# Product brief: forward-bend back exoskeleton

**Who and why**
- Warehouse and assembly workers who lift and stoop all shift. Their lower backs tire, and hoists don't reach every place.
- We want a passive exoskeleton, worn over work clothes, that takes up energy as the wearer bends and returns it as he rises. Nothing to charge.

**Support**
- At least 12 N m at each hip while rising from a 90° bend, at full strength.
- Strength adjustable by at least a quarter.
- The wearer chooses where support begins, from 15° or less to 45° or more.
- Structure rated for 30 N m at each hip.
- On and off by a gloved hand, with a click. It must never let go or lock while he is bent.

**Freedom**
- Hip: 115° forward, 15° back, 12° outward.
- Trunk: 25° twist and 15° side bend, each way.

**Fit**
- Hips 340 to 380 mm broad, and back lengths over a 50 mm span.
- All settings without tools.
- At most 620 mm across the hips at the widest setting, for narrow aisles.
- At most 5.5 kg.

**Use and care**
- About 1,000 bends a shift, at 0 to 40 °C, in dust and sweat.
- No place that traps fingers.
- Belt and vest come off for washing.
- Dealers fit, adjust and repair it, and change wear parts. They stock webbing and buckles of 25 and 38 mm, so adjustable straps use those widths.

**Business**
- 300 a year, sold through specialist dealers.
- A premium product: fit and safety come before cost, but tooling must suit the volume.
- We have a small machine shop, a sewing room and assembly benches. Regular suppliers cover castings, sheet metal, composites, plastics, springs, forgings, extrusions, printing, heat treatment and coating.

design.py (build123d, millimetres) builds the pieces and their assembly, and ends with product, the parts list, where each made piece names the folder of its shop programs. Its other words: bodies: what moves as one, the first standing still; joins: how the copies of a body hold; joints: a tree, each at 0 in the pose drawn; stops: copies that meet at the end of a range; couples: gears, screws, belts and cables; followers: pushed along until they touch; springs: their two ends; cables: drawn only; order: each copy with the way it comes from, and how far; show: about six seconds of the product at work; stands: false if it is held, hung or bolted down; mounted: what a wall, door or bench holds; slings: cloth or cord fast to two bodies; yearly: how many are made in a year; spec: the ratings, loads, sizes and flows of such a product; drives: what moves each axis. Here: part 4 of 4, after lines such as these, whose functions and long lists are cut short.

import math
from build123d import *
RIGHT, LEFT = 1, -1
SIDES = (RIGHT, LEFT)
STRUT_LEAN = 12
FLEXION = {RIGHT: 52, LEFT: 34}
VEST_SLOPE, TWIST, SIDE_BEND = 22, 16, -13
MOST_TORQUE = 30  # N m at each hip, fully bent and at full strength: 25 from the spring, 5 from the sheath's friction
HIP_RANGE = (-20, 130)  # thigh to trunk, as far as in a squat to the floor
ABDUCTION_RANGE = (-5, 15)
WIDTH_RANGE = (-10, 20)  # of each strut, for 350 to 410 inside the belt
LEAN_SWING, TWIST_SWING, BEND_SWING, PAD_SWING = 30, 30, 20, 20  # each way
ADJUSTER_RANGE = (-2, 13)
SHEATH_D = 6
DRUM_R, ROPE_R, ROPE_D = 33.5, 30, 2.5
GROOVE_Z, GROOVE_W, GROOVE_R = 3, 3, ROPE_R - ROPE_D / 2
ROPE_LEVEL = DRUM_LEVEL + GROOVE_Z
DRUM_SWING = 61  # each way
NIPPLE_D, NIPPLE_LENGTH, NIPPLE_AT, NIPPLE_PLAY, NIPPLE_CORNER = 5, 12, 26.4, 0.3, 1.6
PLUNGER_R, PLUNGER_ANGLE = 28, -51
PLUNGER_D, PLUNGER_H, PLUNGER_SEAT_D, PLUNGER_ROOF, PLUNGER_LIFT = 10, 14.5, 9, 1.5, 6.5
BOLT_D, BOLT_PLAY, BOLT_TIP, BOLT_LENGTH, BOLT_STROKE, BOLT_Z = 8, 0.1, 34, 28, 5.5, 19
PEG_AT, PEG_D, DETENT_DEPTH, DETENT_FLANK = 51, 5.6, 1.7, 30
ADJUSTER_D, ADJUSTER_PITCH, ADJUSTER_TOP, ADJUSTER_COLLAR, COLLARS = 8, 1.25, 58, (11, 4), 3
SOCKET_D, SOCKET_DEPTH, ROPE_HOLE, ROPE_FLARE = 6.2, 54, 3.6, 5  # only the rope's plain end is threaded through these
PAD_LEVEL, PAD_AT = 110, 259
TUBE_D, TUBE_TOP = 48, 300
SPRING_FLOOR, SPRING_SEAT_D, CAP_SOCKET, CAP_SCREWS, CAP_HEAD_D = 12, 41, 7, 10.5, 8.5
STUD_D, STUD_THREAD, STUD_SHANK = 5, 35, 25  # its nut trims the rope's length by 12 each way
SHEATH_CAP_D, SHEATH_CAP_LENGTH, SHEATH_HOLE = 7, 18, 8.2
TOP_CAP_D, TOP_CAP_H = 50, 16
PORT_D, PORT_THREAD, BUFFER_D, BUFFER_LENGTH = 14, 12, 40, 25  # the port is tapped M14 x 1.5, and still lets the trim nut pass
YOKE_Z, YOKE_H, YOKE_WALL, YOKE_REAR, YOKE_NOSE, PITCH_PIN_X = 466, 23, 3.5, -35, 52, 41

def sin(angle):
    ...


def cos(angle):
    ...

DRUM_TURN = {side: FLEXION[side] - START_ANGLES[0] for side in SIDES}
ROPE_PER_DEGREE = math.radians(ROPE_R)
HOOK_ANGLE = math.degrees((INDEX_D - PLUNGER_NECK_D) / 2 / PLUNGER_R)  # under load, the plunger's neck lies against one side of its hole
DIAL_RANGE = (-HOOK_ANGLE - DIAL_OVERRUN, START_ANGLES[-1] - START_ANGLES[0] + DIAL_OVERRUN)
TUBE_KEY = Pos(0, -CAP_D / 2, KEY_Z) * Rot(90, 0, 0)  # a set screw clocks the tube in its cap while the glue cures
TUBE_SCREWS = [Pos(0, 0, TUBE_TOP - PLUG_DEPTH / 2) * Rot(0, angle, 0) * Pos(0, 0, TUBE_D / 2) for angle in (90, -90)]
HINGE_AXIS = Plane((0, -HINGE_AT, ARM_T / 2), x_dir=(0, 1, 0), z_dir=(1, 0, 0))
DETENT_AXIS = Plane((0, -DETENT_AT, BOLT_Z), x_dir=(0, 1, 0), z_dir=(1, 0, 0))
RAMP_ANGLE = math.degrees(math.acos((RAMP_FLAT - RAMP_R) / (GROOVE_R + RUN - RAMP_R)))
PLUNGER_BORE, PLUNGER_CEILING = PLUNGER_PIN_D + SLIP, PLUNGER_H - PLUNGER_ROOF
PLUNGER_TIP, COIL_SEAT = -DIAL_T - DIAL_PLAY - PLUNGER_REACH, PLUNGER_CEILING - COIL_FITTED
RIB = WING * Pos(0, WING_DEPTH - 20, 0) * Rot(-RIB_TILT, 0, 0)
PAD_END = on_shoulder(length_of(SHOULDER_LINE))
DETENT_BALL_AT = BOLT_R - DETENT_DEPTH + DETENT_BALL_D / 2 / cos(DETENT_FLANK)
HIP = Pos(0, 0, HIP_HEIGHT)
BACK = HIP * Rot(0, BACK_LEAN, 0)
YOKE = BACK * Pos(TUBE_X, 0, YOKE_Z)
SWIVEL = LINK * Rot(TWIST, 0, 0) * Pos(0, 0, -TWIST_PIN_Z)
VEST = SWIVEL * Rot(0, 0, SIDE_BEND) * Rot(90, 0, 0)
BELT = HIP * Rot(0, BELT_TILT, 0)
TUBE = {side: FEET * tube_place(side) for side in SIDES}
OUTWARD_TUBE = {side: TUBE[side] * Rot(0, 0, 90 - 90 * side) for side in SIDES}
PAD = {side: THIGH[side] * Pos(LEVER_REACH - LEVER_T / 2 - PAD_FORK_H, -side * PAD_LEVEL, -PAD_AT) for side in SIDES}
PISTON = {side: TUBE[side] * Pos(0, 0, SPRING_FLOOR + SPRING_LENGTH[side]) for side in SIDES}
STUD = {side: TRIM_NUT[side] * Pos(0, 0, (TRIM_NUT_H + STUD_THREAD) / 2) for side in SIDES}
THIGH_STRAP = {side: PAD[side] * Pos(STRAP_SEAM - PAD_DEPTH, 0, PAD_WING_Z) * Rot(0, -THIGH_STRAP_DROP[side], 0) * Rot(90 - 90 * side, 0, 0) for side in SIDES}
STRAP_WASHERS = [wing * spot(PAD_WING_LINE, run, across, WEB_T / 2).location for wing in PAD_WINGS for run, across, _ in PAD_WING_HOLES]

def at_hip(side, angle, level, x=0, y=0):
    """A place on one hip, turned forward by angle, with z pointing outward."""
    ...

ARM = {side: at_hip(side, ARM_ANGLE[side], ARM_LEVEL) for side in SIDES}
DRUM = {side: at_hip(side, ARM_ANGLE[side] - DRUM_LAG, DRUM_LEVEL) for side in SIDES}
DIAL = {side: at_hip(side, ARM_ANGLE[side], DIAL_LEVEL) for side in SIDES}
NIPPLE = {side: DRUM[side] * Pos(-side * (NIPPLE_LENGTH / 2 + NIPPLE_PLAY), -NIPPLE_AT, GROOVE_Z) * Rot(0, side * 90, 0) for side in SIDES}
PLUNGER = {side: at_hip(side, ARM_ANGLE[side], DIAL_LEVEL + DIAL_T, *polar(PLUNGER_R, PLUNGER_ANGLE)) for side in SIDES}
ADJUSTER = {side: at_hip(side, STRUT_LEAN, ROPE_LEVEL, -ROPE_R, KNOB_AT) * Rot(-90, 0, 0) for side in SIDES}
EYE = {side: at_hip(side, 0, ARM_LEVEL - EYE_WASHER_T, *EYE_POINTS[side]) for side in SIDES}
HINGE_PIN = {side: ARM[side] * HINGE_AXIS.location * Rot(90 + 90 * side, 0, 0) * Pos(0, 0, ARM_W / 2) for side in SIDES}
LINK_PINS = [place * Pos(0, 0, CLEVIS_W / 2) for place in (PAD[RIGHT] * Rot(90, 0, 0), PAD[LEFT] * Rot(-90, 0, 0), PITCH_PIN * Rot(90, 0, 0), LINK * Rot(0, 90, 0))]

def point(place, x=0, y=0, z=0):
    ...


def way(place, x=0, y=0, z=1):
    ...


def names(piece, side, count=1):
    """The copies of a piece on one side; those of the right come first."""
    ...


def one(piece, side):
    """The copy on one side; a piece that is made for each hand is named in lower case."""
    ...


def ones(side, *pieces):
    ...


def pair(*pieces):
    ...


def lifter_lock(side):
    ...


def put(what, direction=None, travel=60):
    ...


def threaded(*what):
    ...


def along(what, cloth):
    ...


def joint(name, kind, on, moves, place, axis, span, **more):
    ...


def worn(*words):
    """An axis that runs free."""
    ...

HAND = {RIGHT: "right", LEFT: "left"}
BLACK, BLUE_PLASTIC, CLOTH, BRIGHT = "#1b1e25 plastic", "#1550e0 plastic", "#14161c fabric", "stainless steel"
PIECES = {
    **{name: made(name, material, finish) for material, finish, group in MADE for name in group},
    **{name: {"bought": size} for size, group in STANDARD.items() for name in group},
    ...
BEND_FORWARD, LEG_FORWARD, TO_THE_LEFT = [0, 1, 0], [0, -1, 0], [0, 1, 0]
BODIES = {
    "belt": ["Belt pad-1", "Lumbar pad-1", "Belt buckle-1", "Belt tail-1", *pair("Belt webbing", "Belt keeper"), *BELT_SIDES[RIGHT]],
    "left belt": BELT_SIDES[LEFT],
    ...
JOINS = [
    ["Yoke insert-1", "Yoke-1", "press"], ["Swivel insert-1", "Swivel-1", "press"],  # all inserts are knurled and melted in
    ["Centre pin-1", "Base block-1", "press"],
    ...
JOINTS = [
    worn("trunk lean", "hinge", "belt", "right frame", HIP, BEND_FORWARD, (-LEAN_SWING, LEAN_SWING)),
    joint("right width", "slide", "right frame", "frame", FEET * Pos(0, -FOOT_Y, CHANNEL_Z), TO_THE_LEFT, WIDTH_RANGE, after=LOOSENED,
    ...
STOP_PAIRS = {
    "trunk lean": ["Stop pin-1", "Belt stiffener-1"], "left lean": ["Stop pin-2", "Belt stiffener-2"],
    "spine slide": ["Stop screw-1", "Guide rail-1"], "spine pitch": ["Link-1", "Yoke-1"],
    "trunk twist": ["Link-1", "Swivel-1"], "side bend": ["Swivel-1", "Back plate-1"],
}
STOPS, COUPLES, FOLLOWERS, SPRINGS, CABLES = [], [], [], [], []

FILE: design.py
# Each side: pad, lever, arm, bolt, catch, dial, plunger, drum, rope, piston and spring carry the force in turn

for side in SIDES:
    hand, arm, tube, tower, frame = HAND[side], ARM[side], TUBE[side], ADJUSTER[side], f"{HAND[side]} frame"
    BODIES["frame"] += [*ones(side, "spring", "Tube cap", "Cap screw", "Base screw", "Tube key", "Sheath cap", "Sheath screw", "Spring tube", "Liner", "Buffer"),
                        one("Port plug", side), *names("Tube screw", side, 2)]
    BODIES |= {
        frame: [*ones(side, "strut", "housing", "cover", "Hip plate", "Axle", "Axle screw", "Stop pin", "Thrust washer", "Adjuster nut", "Pivot bush", "Pivot screw"),
                one("Thrust plate", side),
                *(copy for piece in ("Post", "Plate screw", "Strut screw", "Cover screw", "Inner nut screw", "Outer nut screw") for copy in names(piece, side, 2))],
        f"{hand} arm": [*ones(side, "Thigh arm", "Inner arm bush", "Outer arm bush", "Detent body", "Eye washer", "Eye bush", "Eye screw"), *names("Hinge bush", side, 2)],
        f"{hand} eye": ones(side, "Strap eye"),
        f"{hand} lever": [*ones(side, "lever", "Hinge leaf", "Hinge pin", "Hinge clip", "Clamp plate", "Pad fork", "Link pin", "Link clip"),
                          *names("Lever screw", side, 4), *names("Fork rivet", side, 2)],
        f"{hand} pad": [*ones(side, "Pad lug", "Pad shell", "Thigh cushion", "Cushion tape", "Thigh strap", "Under strap", "Closure tape"),
                        *names("Lug rivet", side, 2), *names("Pad wing", side, 2), *names("Strap rivet", side, 4), *names("Strap washer", side, 4)],
        f"{hand} bolt": ones(side, "Bolt", "Slider", "Slider screw"),
        f"{hand} ball": ones(side, "Detent ball"),
        f"{hand} drum": ones(side, "Drum", "Rope nipple", "Rope keeper", "Drum bush"),
        f"{hand} dial": [*ones(side, "dial", "dial guard", "Dial pin", "Catch", "Plunger body", "Plunger spring"), *names("Catch screw", side, 2),
                         *names("Guard screw", side, 2)],
        f"{hand} plunger": ones(side, "Plunger pin", "Plunger knob"),
        f"{hand} piston": ones(side, "Piston", "Rope stud", "Trim nut"),
        f"{hand} adjuster": ones(side, "Adjuster", "Strength knob", "Adjuster clip"),
    }

    JOINS += [[bush, one("Thigh arm", side), "press"] for bush in (*names("Hinge bush", side, 2), *ones(side, "Inner arm bush", "Outer arm bush"))]
    JOINS += [[*ones(side, a, b), how] for a, b, how in (
        ("Drum bush", "Drum", "press"), ("Axle", "Hip plate", "press"), ("Stop pin", "Hip plate", "press"), ("Dial pin", "dial", "press"),
        ("Plunger body", "dial", "press"), ("Strength knob", "Adjuster", "press"),
        ("Spring tube", "Tube cap", "glue"), ("Shoulder cushion", "Shoulder pad", "glue"),
        ("Cushion tape", "Pad shell", "glue"), ("Cushion tape", "Thigh cushion", "glue"),  # one half of each tape lies on each piece
        ("Closure tape", "Under strap", "sew"), ("Closure tape", "Thigh strap", "sew"),
        ("Belt keeper", "Belt webbing", "sew"), ("Rib keeper", "Rib strap", "sew"), ("Lifter strap", "Shoulder pad", "sew"),
        ("Lock loop", "Shoulder pad", "sew"), ("Front strap", "Rib strap", "sew"))]
    JOINS += [[one(piece, side), other, how] for piece, other, how in (
        ("Buffer", "Handle-1", "glue"), ("Hip cushion", "Belt pad-1", "glue"),
        ("Belt webbing", "Belt pad-1", "sew"), ("Shoulder pad", "Back pad-1", "sew"), ("Rib strap", "Side wings-1", "sew"),
        ("Chest strap", one("Shoulder pad", -side), "sew"),
        ("Strap eye", "Seat strap-1", "tie"))]  # it is reeved round the bar, and stays free to be pulled through
    JOINS += [[loop, "Belt pad-1", "sew"] for loop in names("Belt loop", side, 2)]
    JOINS += [[wing, one(strap, side), "sew"] for wing, strap in zip(names("Pad wing", side, 2)[::side], ("Under strap", "Thigh strap"))]

    upright = {f"{hand} hip": -FLEXION[side]}  # only then is the bolt free of catch and skirt, and the drum at rest on its stop
    drum_range = (-DRUM_TURN[side], 2 * DRUM_SWING - DRUM_TURN[side])
    JOINTS += [
        worn(f"{hand} hip", "hinge", frame, f"{hand} arm", arm, LEG_FORWARD, (angle - FLEXION[side] for angle in HIP_RANGE)),
        worn(f"{hand} abduction", "hinge", f"{hand} arm", f"{hand} lever", arm * HINGE_AXIS.location, way(arm, -1, 0, 0), ABDUCTION_RANGE),
        worn(f"{hand} pad swivel", "hinge", f"{hand} lever", f"{hand} pad", PAD[side], LEG_FORWARD, (-PAD_SWING, PAD_SWING)),
        {"name": f"{hand} eye", "type": "hinge", "on": f"{hand} arm", "moves": f"{hand} eye", "at": point(EYE[side]), "axis": LEG_FORWARD, "slack": True},
        joint(f"{hand} switch", "slide", f"{hand} arm", f"{hand} bolt", arm * Pos(0, -PEG_AT, BOLT_Z), way(arm, 0, -1, 0), (0, BOLT_STROKE),
              after=upright, holds_by=ones(side, "Detent ball", "Bolt")),
        joint(f"{hand} detent", "slide", f"{hand} arm", f"{hand} ball", arm * DETENT_AXIS.location * Pos(0, 0, DETENT_BALL_AT), way(arm, 1, 0, 0), (0, 1.6)),
        joint(f"{hand} drum", "hinge", frame, f"{hand} drum", DRUM[side], LEG_FORWARD, drum_range),
        joint(f"{hand} start point", "hinge", f"{hand} drum", f"{hand} dial", DIAL[side], LEG_FORWARD, DIAL_RANGE,
              after={**upright, f"{hand} plunger": PLUNGER_LIFT}, holds_by=ones(side, "Plunger pin", "Drum")),
        joint(f"{hand} plunger", "slide", f"{hand} dial", f"{hand} plunger", PLUNGER[side], way(arm), (0, PLUNGER_LIFT),
              after={**upright, f"{hand} start point": -HOOK_ANGLE}),
        joint(f"{hand} piston", "slide", "frame", f"{hand} piston", PISTON[side], way(tube, 0, 0, -1), (angle * ROPE_PER_DEGREE for angle in drum_range)),
        joint(f"{hand} strength", "screw", frame, f"{hand} adjuster", tower, way(tower), (360 * rise / ADJUSTER_PITCH for rise in ADJUSTER_RANGE),
              pitch=ADJUSTER_PITCH),
    ]
    STOPS += [{"joint": f"{hand} width", "at": end, "between": [one("strut", side), stop]} for end, stop in zip(WIDTH_RANGE, ("Centre pin-1", one("Cap screw", side)))]
    STOPS += [{"joint": f"{hand} plunger", "at": end, "between": ones(side, stop, "Plunger body")} for end, stop in ((0, "Plunger knob"), (PLUNGER_LIFT, "Plunger pin"))]
    STOP_PAIRS |= {f"{hand} {name}": ones(side, a, b) for name, a, b in (
        ("hip", "Thigh arm", "Stop pin"), ("abduction", "Hinge leaf", "Thigh arm"), ("pad swivel", "Pad lug", "Pad fork"),
        ("switch", "Slider", "Thigh arm"), ("drum", "Drum", "Stop pin"), ("start point", "Dial pin", "Drum"))}
    FOLLOWERS += [{"joint": f"{hand} drum", "between": ones(side, "Catch", "Bolt"), "toward": -1},
                  {"joint": f"{hand} detent", "between": ones(side, "Detent ball", "Bolt"), "toward": -1}]
    COUPLES += [{"follows": f"{hand} piston", "drive": f"{hand} drum", "ratio": ROPE_PER_DEGREE, "cable": True}]
    SPRINGS += [{"copy": one("spring", side), "from": ["frame", point(tube, z=SPRING_FLOOR)], "to": [f"{hand} piston", point(PISTON[side])]},
                {"copy": one("Plunger spring", side), "from": [f"{hand} dial", point(PLUNGER[side], z=PLUNGER_CEILING)],
                 "to": [f"{hand} plunger", point(PLUNGER[side], z=COIL_SEAT)]}]

    # No supply, board or sensor. Each rope runs from its piston down through the spring and the sheath, and round the drum to its nipple.
    # It is prestretched stainless wire rope, 7 x 19, which breaks at 3.5 kN and carries 1 kN at most. The sheath is a steel coil lined with PTFE;
    # 220 of it lie free between the sockets, so that it bends to a radius of 50 or more at every width and strength.
    down_tube, down_tower = way(tube, 0, 0, -1), way(tower, 0, 0, -1)
    sheath = [
        ["frame", point(tube, z=CAP_SOCKET - 1), down_tube],
        ["frame", point(tube, z=CAP_SOCKET - SHEATH_CAP_LENGTH), down_tube],
        ["frame", point(HIP, -62, -side * 105, 262), way(HIP, -0.6, -side * 0.75, -0.15)],
        [frame, point(HIP, -79, -side * 160, 266), way(HIP, 0.05, -side, 0)],
        [frame, point(HIP, -76, -side * 204, 243), way(HIP, 0.05, -side * 0.55, -0.8)],
        [frame, point(tower, z=ADJUSTER_TOP), down_tower],
        [f"{hand} adjuster", point(tower, z=ADJUSTER_TOP - SOCKET_DEPTH), down_tower]]
    rope = [
        [f"{hand} piston", point(STUD[side], z=-STUD_THREAD), down_tube],
        *sheath,
        [frame, point(at_hip(side, STRUT_LEAN, ROPE_LEVEL, -ROPE_R, 0)), down_tower],
        [f"{hand} drum", point(DRUM[side], *polar(ROPE_R, -90 - side * RAMP_ANGLE), GROOVE_Z), way(DRUM[side], side * cos(RAMP_ANGLE), -sin(RAMP_ANGLE), 0)],
        *([f"{hand} drum", point(NIPPLE[side], z=run), way(NIPPLE[side])] for run in (-NIPPLE_LENGTH / 3, NIPPLE_LENGTH))]
    CABLES += [{"d": SHEATH_D, "finish": "black plastic", "through": sheath}, {"d": ROPE_D, "finish": BRIGHT, "through": rope}]

BODIES["right eye"] += ["Seat strap-1", "Seat tail-1"]
STOPS += [{"joint": axis["name"], "at": end, "between": STOP_PAIRS[axis["name"]]} for axis in JOINTS if axis["name"] in STOP_PAIRS for end in axis["range"]]

# Order of assembly


def group(name, *steps):
    return {"group": name, "steps": list(steps)}


def on_side(side):
    """Puts one or all of a side's copies of a piece, or a group of that side."""
    def fit(piece, direction=None, travel=60, count=1):
        what = f"@{HAND[side]} {piece[1:]}" if piece[0] == "@" else one(piece, side) if count == 1 else names(piece, side, count)
        return put(what, direction, travel)

    return fit


def hip_unit(side):
    fit, hand, arm, outward, inward = on_side(side), HAND[side], ARM[side], [0, -side, 0], [0, side, 0]
    up_tower, past_knob = way(ADJUSTER[side]), way(ARM[side], -side * cos(PLUNGER_ANGLE), -sin(PLUNGER_ANGLE), 0)
    unhook = {"turn": {"at": point(DIAL[side]), "axis": LEG_FORWARD, "angle": -HOOK_ANGLE}}
    return [
        group(f"{hand} arm", fit("Thigh arm"), fit("Inner arm bush", inward), fit("Outer arm bush", outward),
              *(put(bush, way(arm, end, 0, 0)) for bush, end in zip(names("Hinge bush", side, 2), (1, -1))),
              fit("Bolt", way(arm, 0, -1, 0)), fit("Slider", outward), fit("Slider screw", outward), put(ones(side, "Detent body", "Detent ball"), way(arm, 1, 0, 0)),
              *(fit(piece, inward) for piece in ("Eye washer", "Strap eye", "Eye bush", "Eye screw"))),
        group(f"{hand} plunger", fit("Plunger body"), fit("Plunger spring", inward), fit("Plunger pin", inward), fit("Plunger knob", outward)),
        group(f"{hand} dial", fit("dial"), fit("Dial pin", inward), fit("Catch", inward), fit("Catch screw", inward, count=2),
              fit("dial guard", inward), fit("Guard screw", inward, count=2), fit("@plunger", outward)),
        group(f"{hand} drum", fit("Drum"), fit("Drum bush", inward), fit("@dial", outward) | unhook),
        group(f"{hand} adjuster", fit("Adjuster"), fit("Strength knob", way(ADJUSTER[side], 0, 0, -1))),
        group(f"{hand} hip", fit("Hip plate"), fit("Axle", inward), fit("Stop pin", outward), fit("Post", outward, count=2), fit("Plate screw", inward, count=2),
              fit("Adjuster nut", outward), fit("Inner nut screw", inward, count=2), fit("@arm", outward), fit("@drum", outward),
              fit("Thrust washer") | moves((outward, 9.5), (past_knob, 7), (outward, 40)), fit("housing", outward),
              fit("@adjuster", up_tower), fit("Adjuster clip", outward), fit("Thrust plate", outward), fit("Outer nut screw", outward, count=2),
              fit("strut", outward, 260), fit("Axle screw", outward), fit("Strut screw", outward, count=2),
              fit("cover", outward), fit("Cover screw", inward, count=2)),
        group(f"{hand} rope end", fit("Rope stud"), fit("Trim nut", way(STUD[side]))),
    ]


def plug_tube(side):
    fit, down = on_side(side), way(TUBE[side], 0, 0, -1)
    screws = [put(name, way(TUBE[side] * place), 30) for name, place in zip(names("Tube screw", side, 2), TUBE_SCREWS)]
    return [fit("Buffer", down), fit("Spring tube", down, 320), *screws]


def fill_tube(side):
    fit, down = on_side(side), way(TUBE[side], 0, 0, -1)
    return [*(fit(piece, down, 320) for piece in ("Liner", "Piston", "spring")), fit("Tube cap", down), fit("Tube key", way(OUTWARD_TUBE[side] * TUBE_KEY), 20)]


def hang_hip(side):
    fit = on_side(side)
    return [fit("@hip", [0, -side, 0], 120), fit("Cap screw", DOWN_SPINE, 30), fit("Sheath cap", way(TUBE[side], 0, 0, -1), 30), fit("Sheath screw", BEHIND, 30)]


def moves(*steps):
    """A path of straight moves, each a direction and a length."""
    return {"path": [[length * v for v in direction] for direction, length in steps]}


def rig_rope(side):
    """The rope goes in last, and comes out first. Its plain end is pushed from the port through piston, spring, sheath and adjuster.
    The nipple is swaged on below the housing, laid in the drum and shut in; then the trim nut sets the spring's preload, through the port."""
    fit, drum, tube = on_side(side), DRUM[side], TUBE[side]
    out_of_port = TUBE_TOP + TOP_CAP_H + STUD_THREAD + STUD_SHANK - (tube.inverse() * STUD[side]).position.Z + 1
    return [fit("@rope end") | moves((way(tube), out_of_port), (way(BACK, 1, 0, 0), 60)),
            fit("Rope nipple") | moves((way(drum, 0, -1, 0), DRUM_R + NIPPLE_D / 2 + NIPPLE_PLAY - NIPPLE_AT), (way(drum, -side, 0, 0), 60)),
            fit("Rope keeper", [0, side, 0], 40), fit("Port plug") | moves((way(tube), PORT_THREAD + 1), (BEHIND, 60))]


def belt_pivot(side):
    return [put(name, [0, side, 0]) for name in ones(side, "Belt stiffener", "Pivot bush", "Pivot screw")]


def leg(side):
    fit, pad, outward = on_side(side), PAD[side], [0, -side, 0]
    forward, backward = way(pad, 1, 0, 0), way(pad, -1, 0, 0)
    wings = [put(wing, [0, end, 0]) for wing, end in zip(names("Pad wing", side, 2), (1, -1))]
    riveting = [put(name, way(place), 20) for piece in ("Strap washer", "Strap rivet") for name, place in zip(names(piece, side, 4), STRAP_WASHERS[4 * (side == LEFT):])]
    return [
        group(f"{HAND[side]} straps", fit("Under strap"), fit("Closure tape", way(THIGH_STRAP[side], -1, 0, 0)), threaded(one("Thigh strap", side)), *wings),
        group(f"{HAND[side]} pad", fit("Pad shell"), fit("Pad lug", forward), fit("Lug rivet", forward, count=2), fit("@straps", way(pad, 0, 0, -1), 120), *riveting,
              fit("Cushion tape", way(pad), 120), fit("Thigh cushion", way(pad), 140)),
        group(f"{HAND[side]} leg", fit("lever"), fit("Pad fork", backward), fit("Fork rivet", forward, count=2),
              fit("Hinge leaf", [0, side, 0]), fit("Clamp plate", outward), fit("Lever screw", outward, count=4),
              fit("@pad") | moves((backward, 14), (way(pad, 0, 0, -1), 120)),
              fit("Link pin") | moves((outward, 28), (way(pad), 60)), fit("Link clip", way(LINK_PINS[side == LEFT], -1, 0, 0), 3)),
        fit("@leg", way(ARM[side], 0, -1, 0)), fit("Hinge pin", way(HINGE_PIN[side])), fit("Hinge clip", way(HINGE_PIN[side], -1, 0, 0), 20),
    ]


def front_lock(side):
    return [group(f"{HAND[side]} lock", put(one("Ladder lock", side)), threaded(one("Lock loop", side)))]


def lifter_loop(side):
    return [threaded(one("Lifter loop", side)), along(lifter_lock(side), one("Lifter loop", side))]


def dress_shoulder(side):
    return [on_side(side)("@lock", way(VEST * PAD_END)), threaded(one("Front strap", side))]


def each_side(steps):
    return [step for side in SIDES for step in steps(side)]


DOWN_SPINE, BEHIND, INTO_VEST, BELT_FORWARD = way(BACK, 0, 0, -1), way(BACK, -1, 0, 0), way(SWIVEL, 0, 0, -1), way(BELT, 1, 0, 0)
ORDER = [
    *each_side(hip_unit),
    group("yoke", put("Yoke-1"), put("Yoke insert-1", BEHIND), {"put": pair("Slide tape"), "in_place": "opened"}),  # each tape is curled, and opens into its groove
    group("base", put("Base block-1"), put("Centre pin-1", way(BACK))),
    put("Handle-1"), *plug_tube(RIGHT), put("@yoke", way(TUBE[RIGHT], 0, 0, -1), 300), *plug_tube(LEFT), *each_side(fill_tube),
    put("Guide rail-1", DOWN_SPINE, 360), put(["Rail top screw-1", "Stop screw-1"], BEHIND),
    put("@base", DOWN_SPINE), put(pair("Base screw"), DOWN_SPINE), put("Rail screw-1", BEHIND),
    *each_side(hang_hip), put("Base clamp-1", BEHIND), put("Rail knob-1", BEHIND), *each_side(rig_rope),
    put("Link-1", way(YOKE, 1, 0, 0)), put("Link pin-3", way(LINK_PINS[2])), put("Link clip-3", way(LINK_PINS[2], 1, 0, 0), 20),
    # Belt and vest are sewn on their own, and then tucked over stiffeners and back plate
    group("rib strap", put("Buckle-1"), threaded(*pair("Rib strap")), put(pair("Rib keeper"), way(VEST * RIB, 0, -1, 0))),
    group("chest strap", put("Buckle-2"), threaded(*pair("Chest strap"))),
    *each_side(front_lock),
    group("wings", put("Side wings-1"), threaded("Wing binding-1")),
    group("harness", put("Back pad-1"), threaded("Back binding-1"), put("Plate band-1", way(SWIVEL)), put("@wings", INTO_VEST),
          put(pair("Shoulder pad"), INTO_VEST), put("Back cushion-1", INTO_VEST), *(put(one("Shoulder cushion", side), way(VEST, 0, 0, side)) for side in SIDES),
          put("@rib strap", way(VEST * RIB, 0, 1, 0)), put("@chest strap", way(VEST * PAD_END)), *each_side(dress_shoulder)),
    group("vest", put("Back plate-1"), *each_side(lifter_loop), put("Swivel-1", way(SWIVEL)),
          *(put(name, INTO_VEST) for name in ("Swivel insert-1", "Pivot bush-3", "Pivot screw-3")),
          along("@harness", "Back plate-1"), threaded(*pair("Lifter strap"))),
    put("@vest", INTO_VEST), put("Link pin-4", way(LINK_PINS[3]), 40), put("Link clip-4", way(LINK_PINS[3], -1, 0, 0), 10),
    *each_side(belt_pivot),
    group("belt webbing", put("Belt buckle-1"), threaded(*pair("Belt webbing")), put(pair("Belt keeper"), way(BELT, -1, 0, 0)), put("Belt tail-1", BELT_FORWARD)),
    group("belt", put("Belt pad-1"), put("Lumbar pad-1", BELT_FORWARD), *(put(names("Belt loop", side, 2), [0, -side, 0]) for side in SIDES),
          *(put(one("Hip cushion", side), [0, side, 0]) for side in SIDES), put("@belt webbing", BELT_FORWARD, 160)),
    along("@belt", "Belt stiffener-1"),
    *each_side(leg), threaded("Seat strap-1"), put("Seat tail-1", [0, -RIGHT, 0]),
]



def posture(lean, right, left, slide, pitch, twist=0, bend=0, spread=0):
    """Hip flexion, twist and side bend count from standing straight. Each pad swivels with its thigh, and each eye hangs toward the seat."""
    move = {"trunk lean": lean, "left lean": lean, "spine slide": slide, "spine pitch": pitch, "trunk twist": twist - TWIST, "side bend": bend - SIDE_BEND}
    for side, flexion in zip(SIDES, (right, left)):
        turn = flexion - FLEXION[side]
        move |= {f"{HAND[side]} hip": turn, f"{HAND[side]} abduction": spread, f"{HAND[side]} pad swivel": turn / 5, f"{HAND[side]} eye": lean - turn}
    return move


def switches(stroke):
    return {f"{HAND[side]} switch": stroke for side in SIDES}


STRAIGHT = {"lean": -28, "slide": -35, "pitch": 26}
SHOW = [
    (1.0, posture(right=0, left=0, **STRAIGHT)),
    (0.3, switches(BOLT_STROKE)),
    (0.6, posture(right=28, left=-15, twist=-12, bend=5, **STRAIGHT)),
    (0.7, posture(right=-15, left=28, twist=12, bend=-5, **STRAIGHT)),
    (0.4, posture(right=0, left=0, **STRAIGHT)),
    (0.3, switches(0)),
    (1.4, posture(15, 125, 125, 12, 24, spread=15)),
    (0.8, posture(-5, 55, 55, -12, 12, twist=-22, bend=14, spread=6)),
    (0.8, posture(0, FLEXION[RIGHT], FLEXION[LEFT], 0, 0, TWIST, SIDE_BEND)),
]

product = {
    "name": "Passive back-support exoskeleton",
    "yearly": 300,
    "pieces": PIECES,
    "bodies": BODIES,
    "joins": JOINS,
    "joints": JOINTS,
    "stops": STOPS,
    "followers": FOLLOWERS,
    "couples": COUPLES,
    "springs": SPRINGS,
    "cables": CABLES,
    "slings": [["Seat strap-1", "right eye", "left eye"], ["Belt pad-1", "belt", "left belt"]],
    "drives": [],  # none: the wearer moves every axis, and the springs give back what he put in
    "order": ORDER,
    "show": [{"move": move, "seconds": seconds} for seconds, move in SHOW],
    "stands": False,
    "mounted": ["Belt pad-1"],  # worn on the hips
    "spec": {
        "grams": 4200,
        "loads": [
            *({"joint": f"{HAND[side]} hip", "newton_metres": MOST_TORQUE} for side in SIDES),
            *({"on": one("Pad lug", side), "newtons": round(1000 * MOST_TORQUE / PAD_AT), "way": way(PAD[side], 1, 0, 0)} for side in SIDES),
            {"on": "Swivel-1", "newtons": round(2000 * MOST_TORQUE / YOKE_Z), "way": way(BACK, 1, 0, 0)},
        ],
    },
}
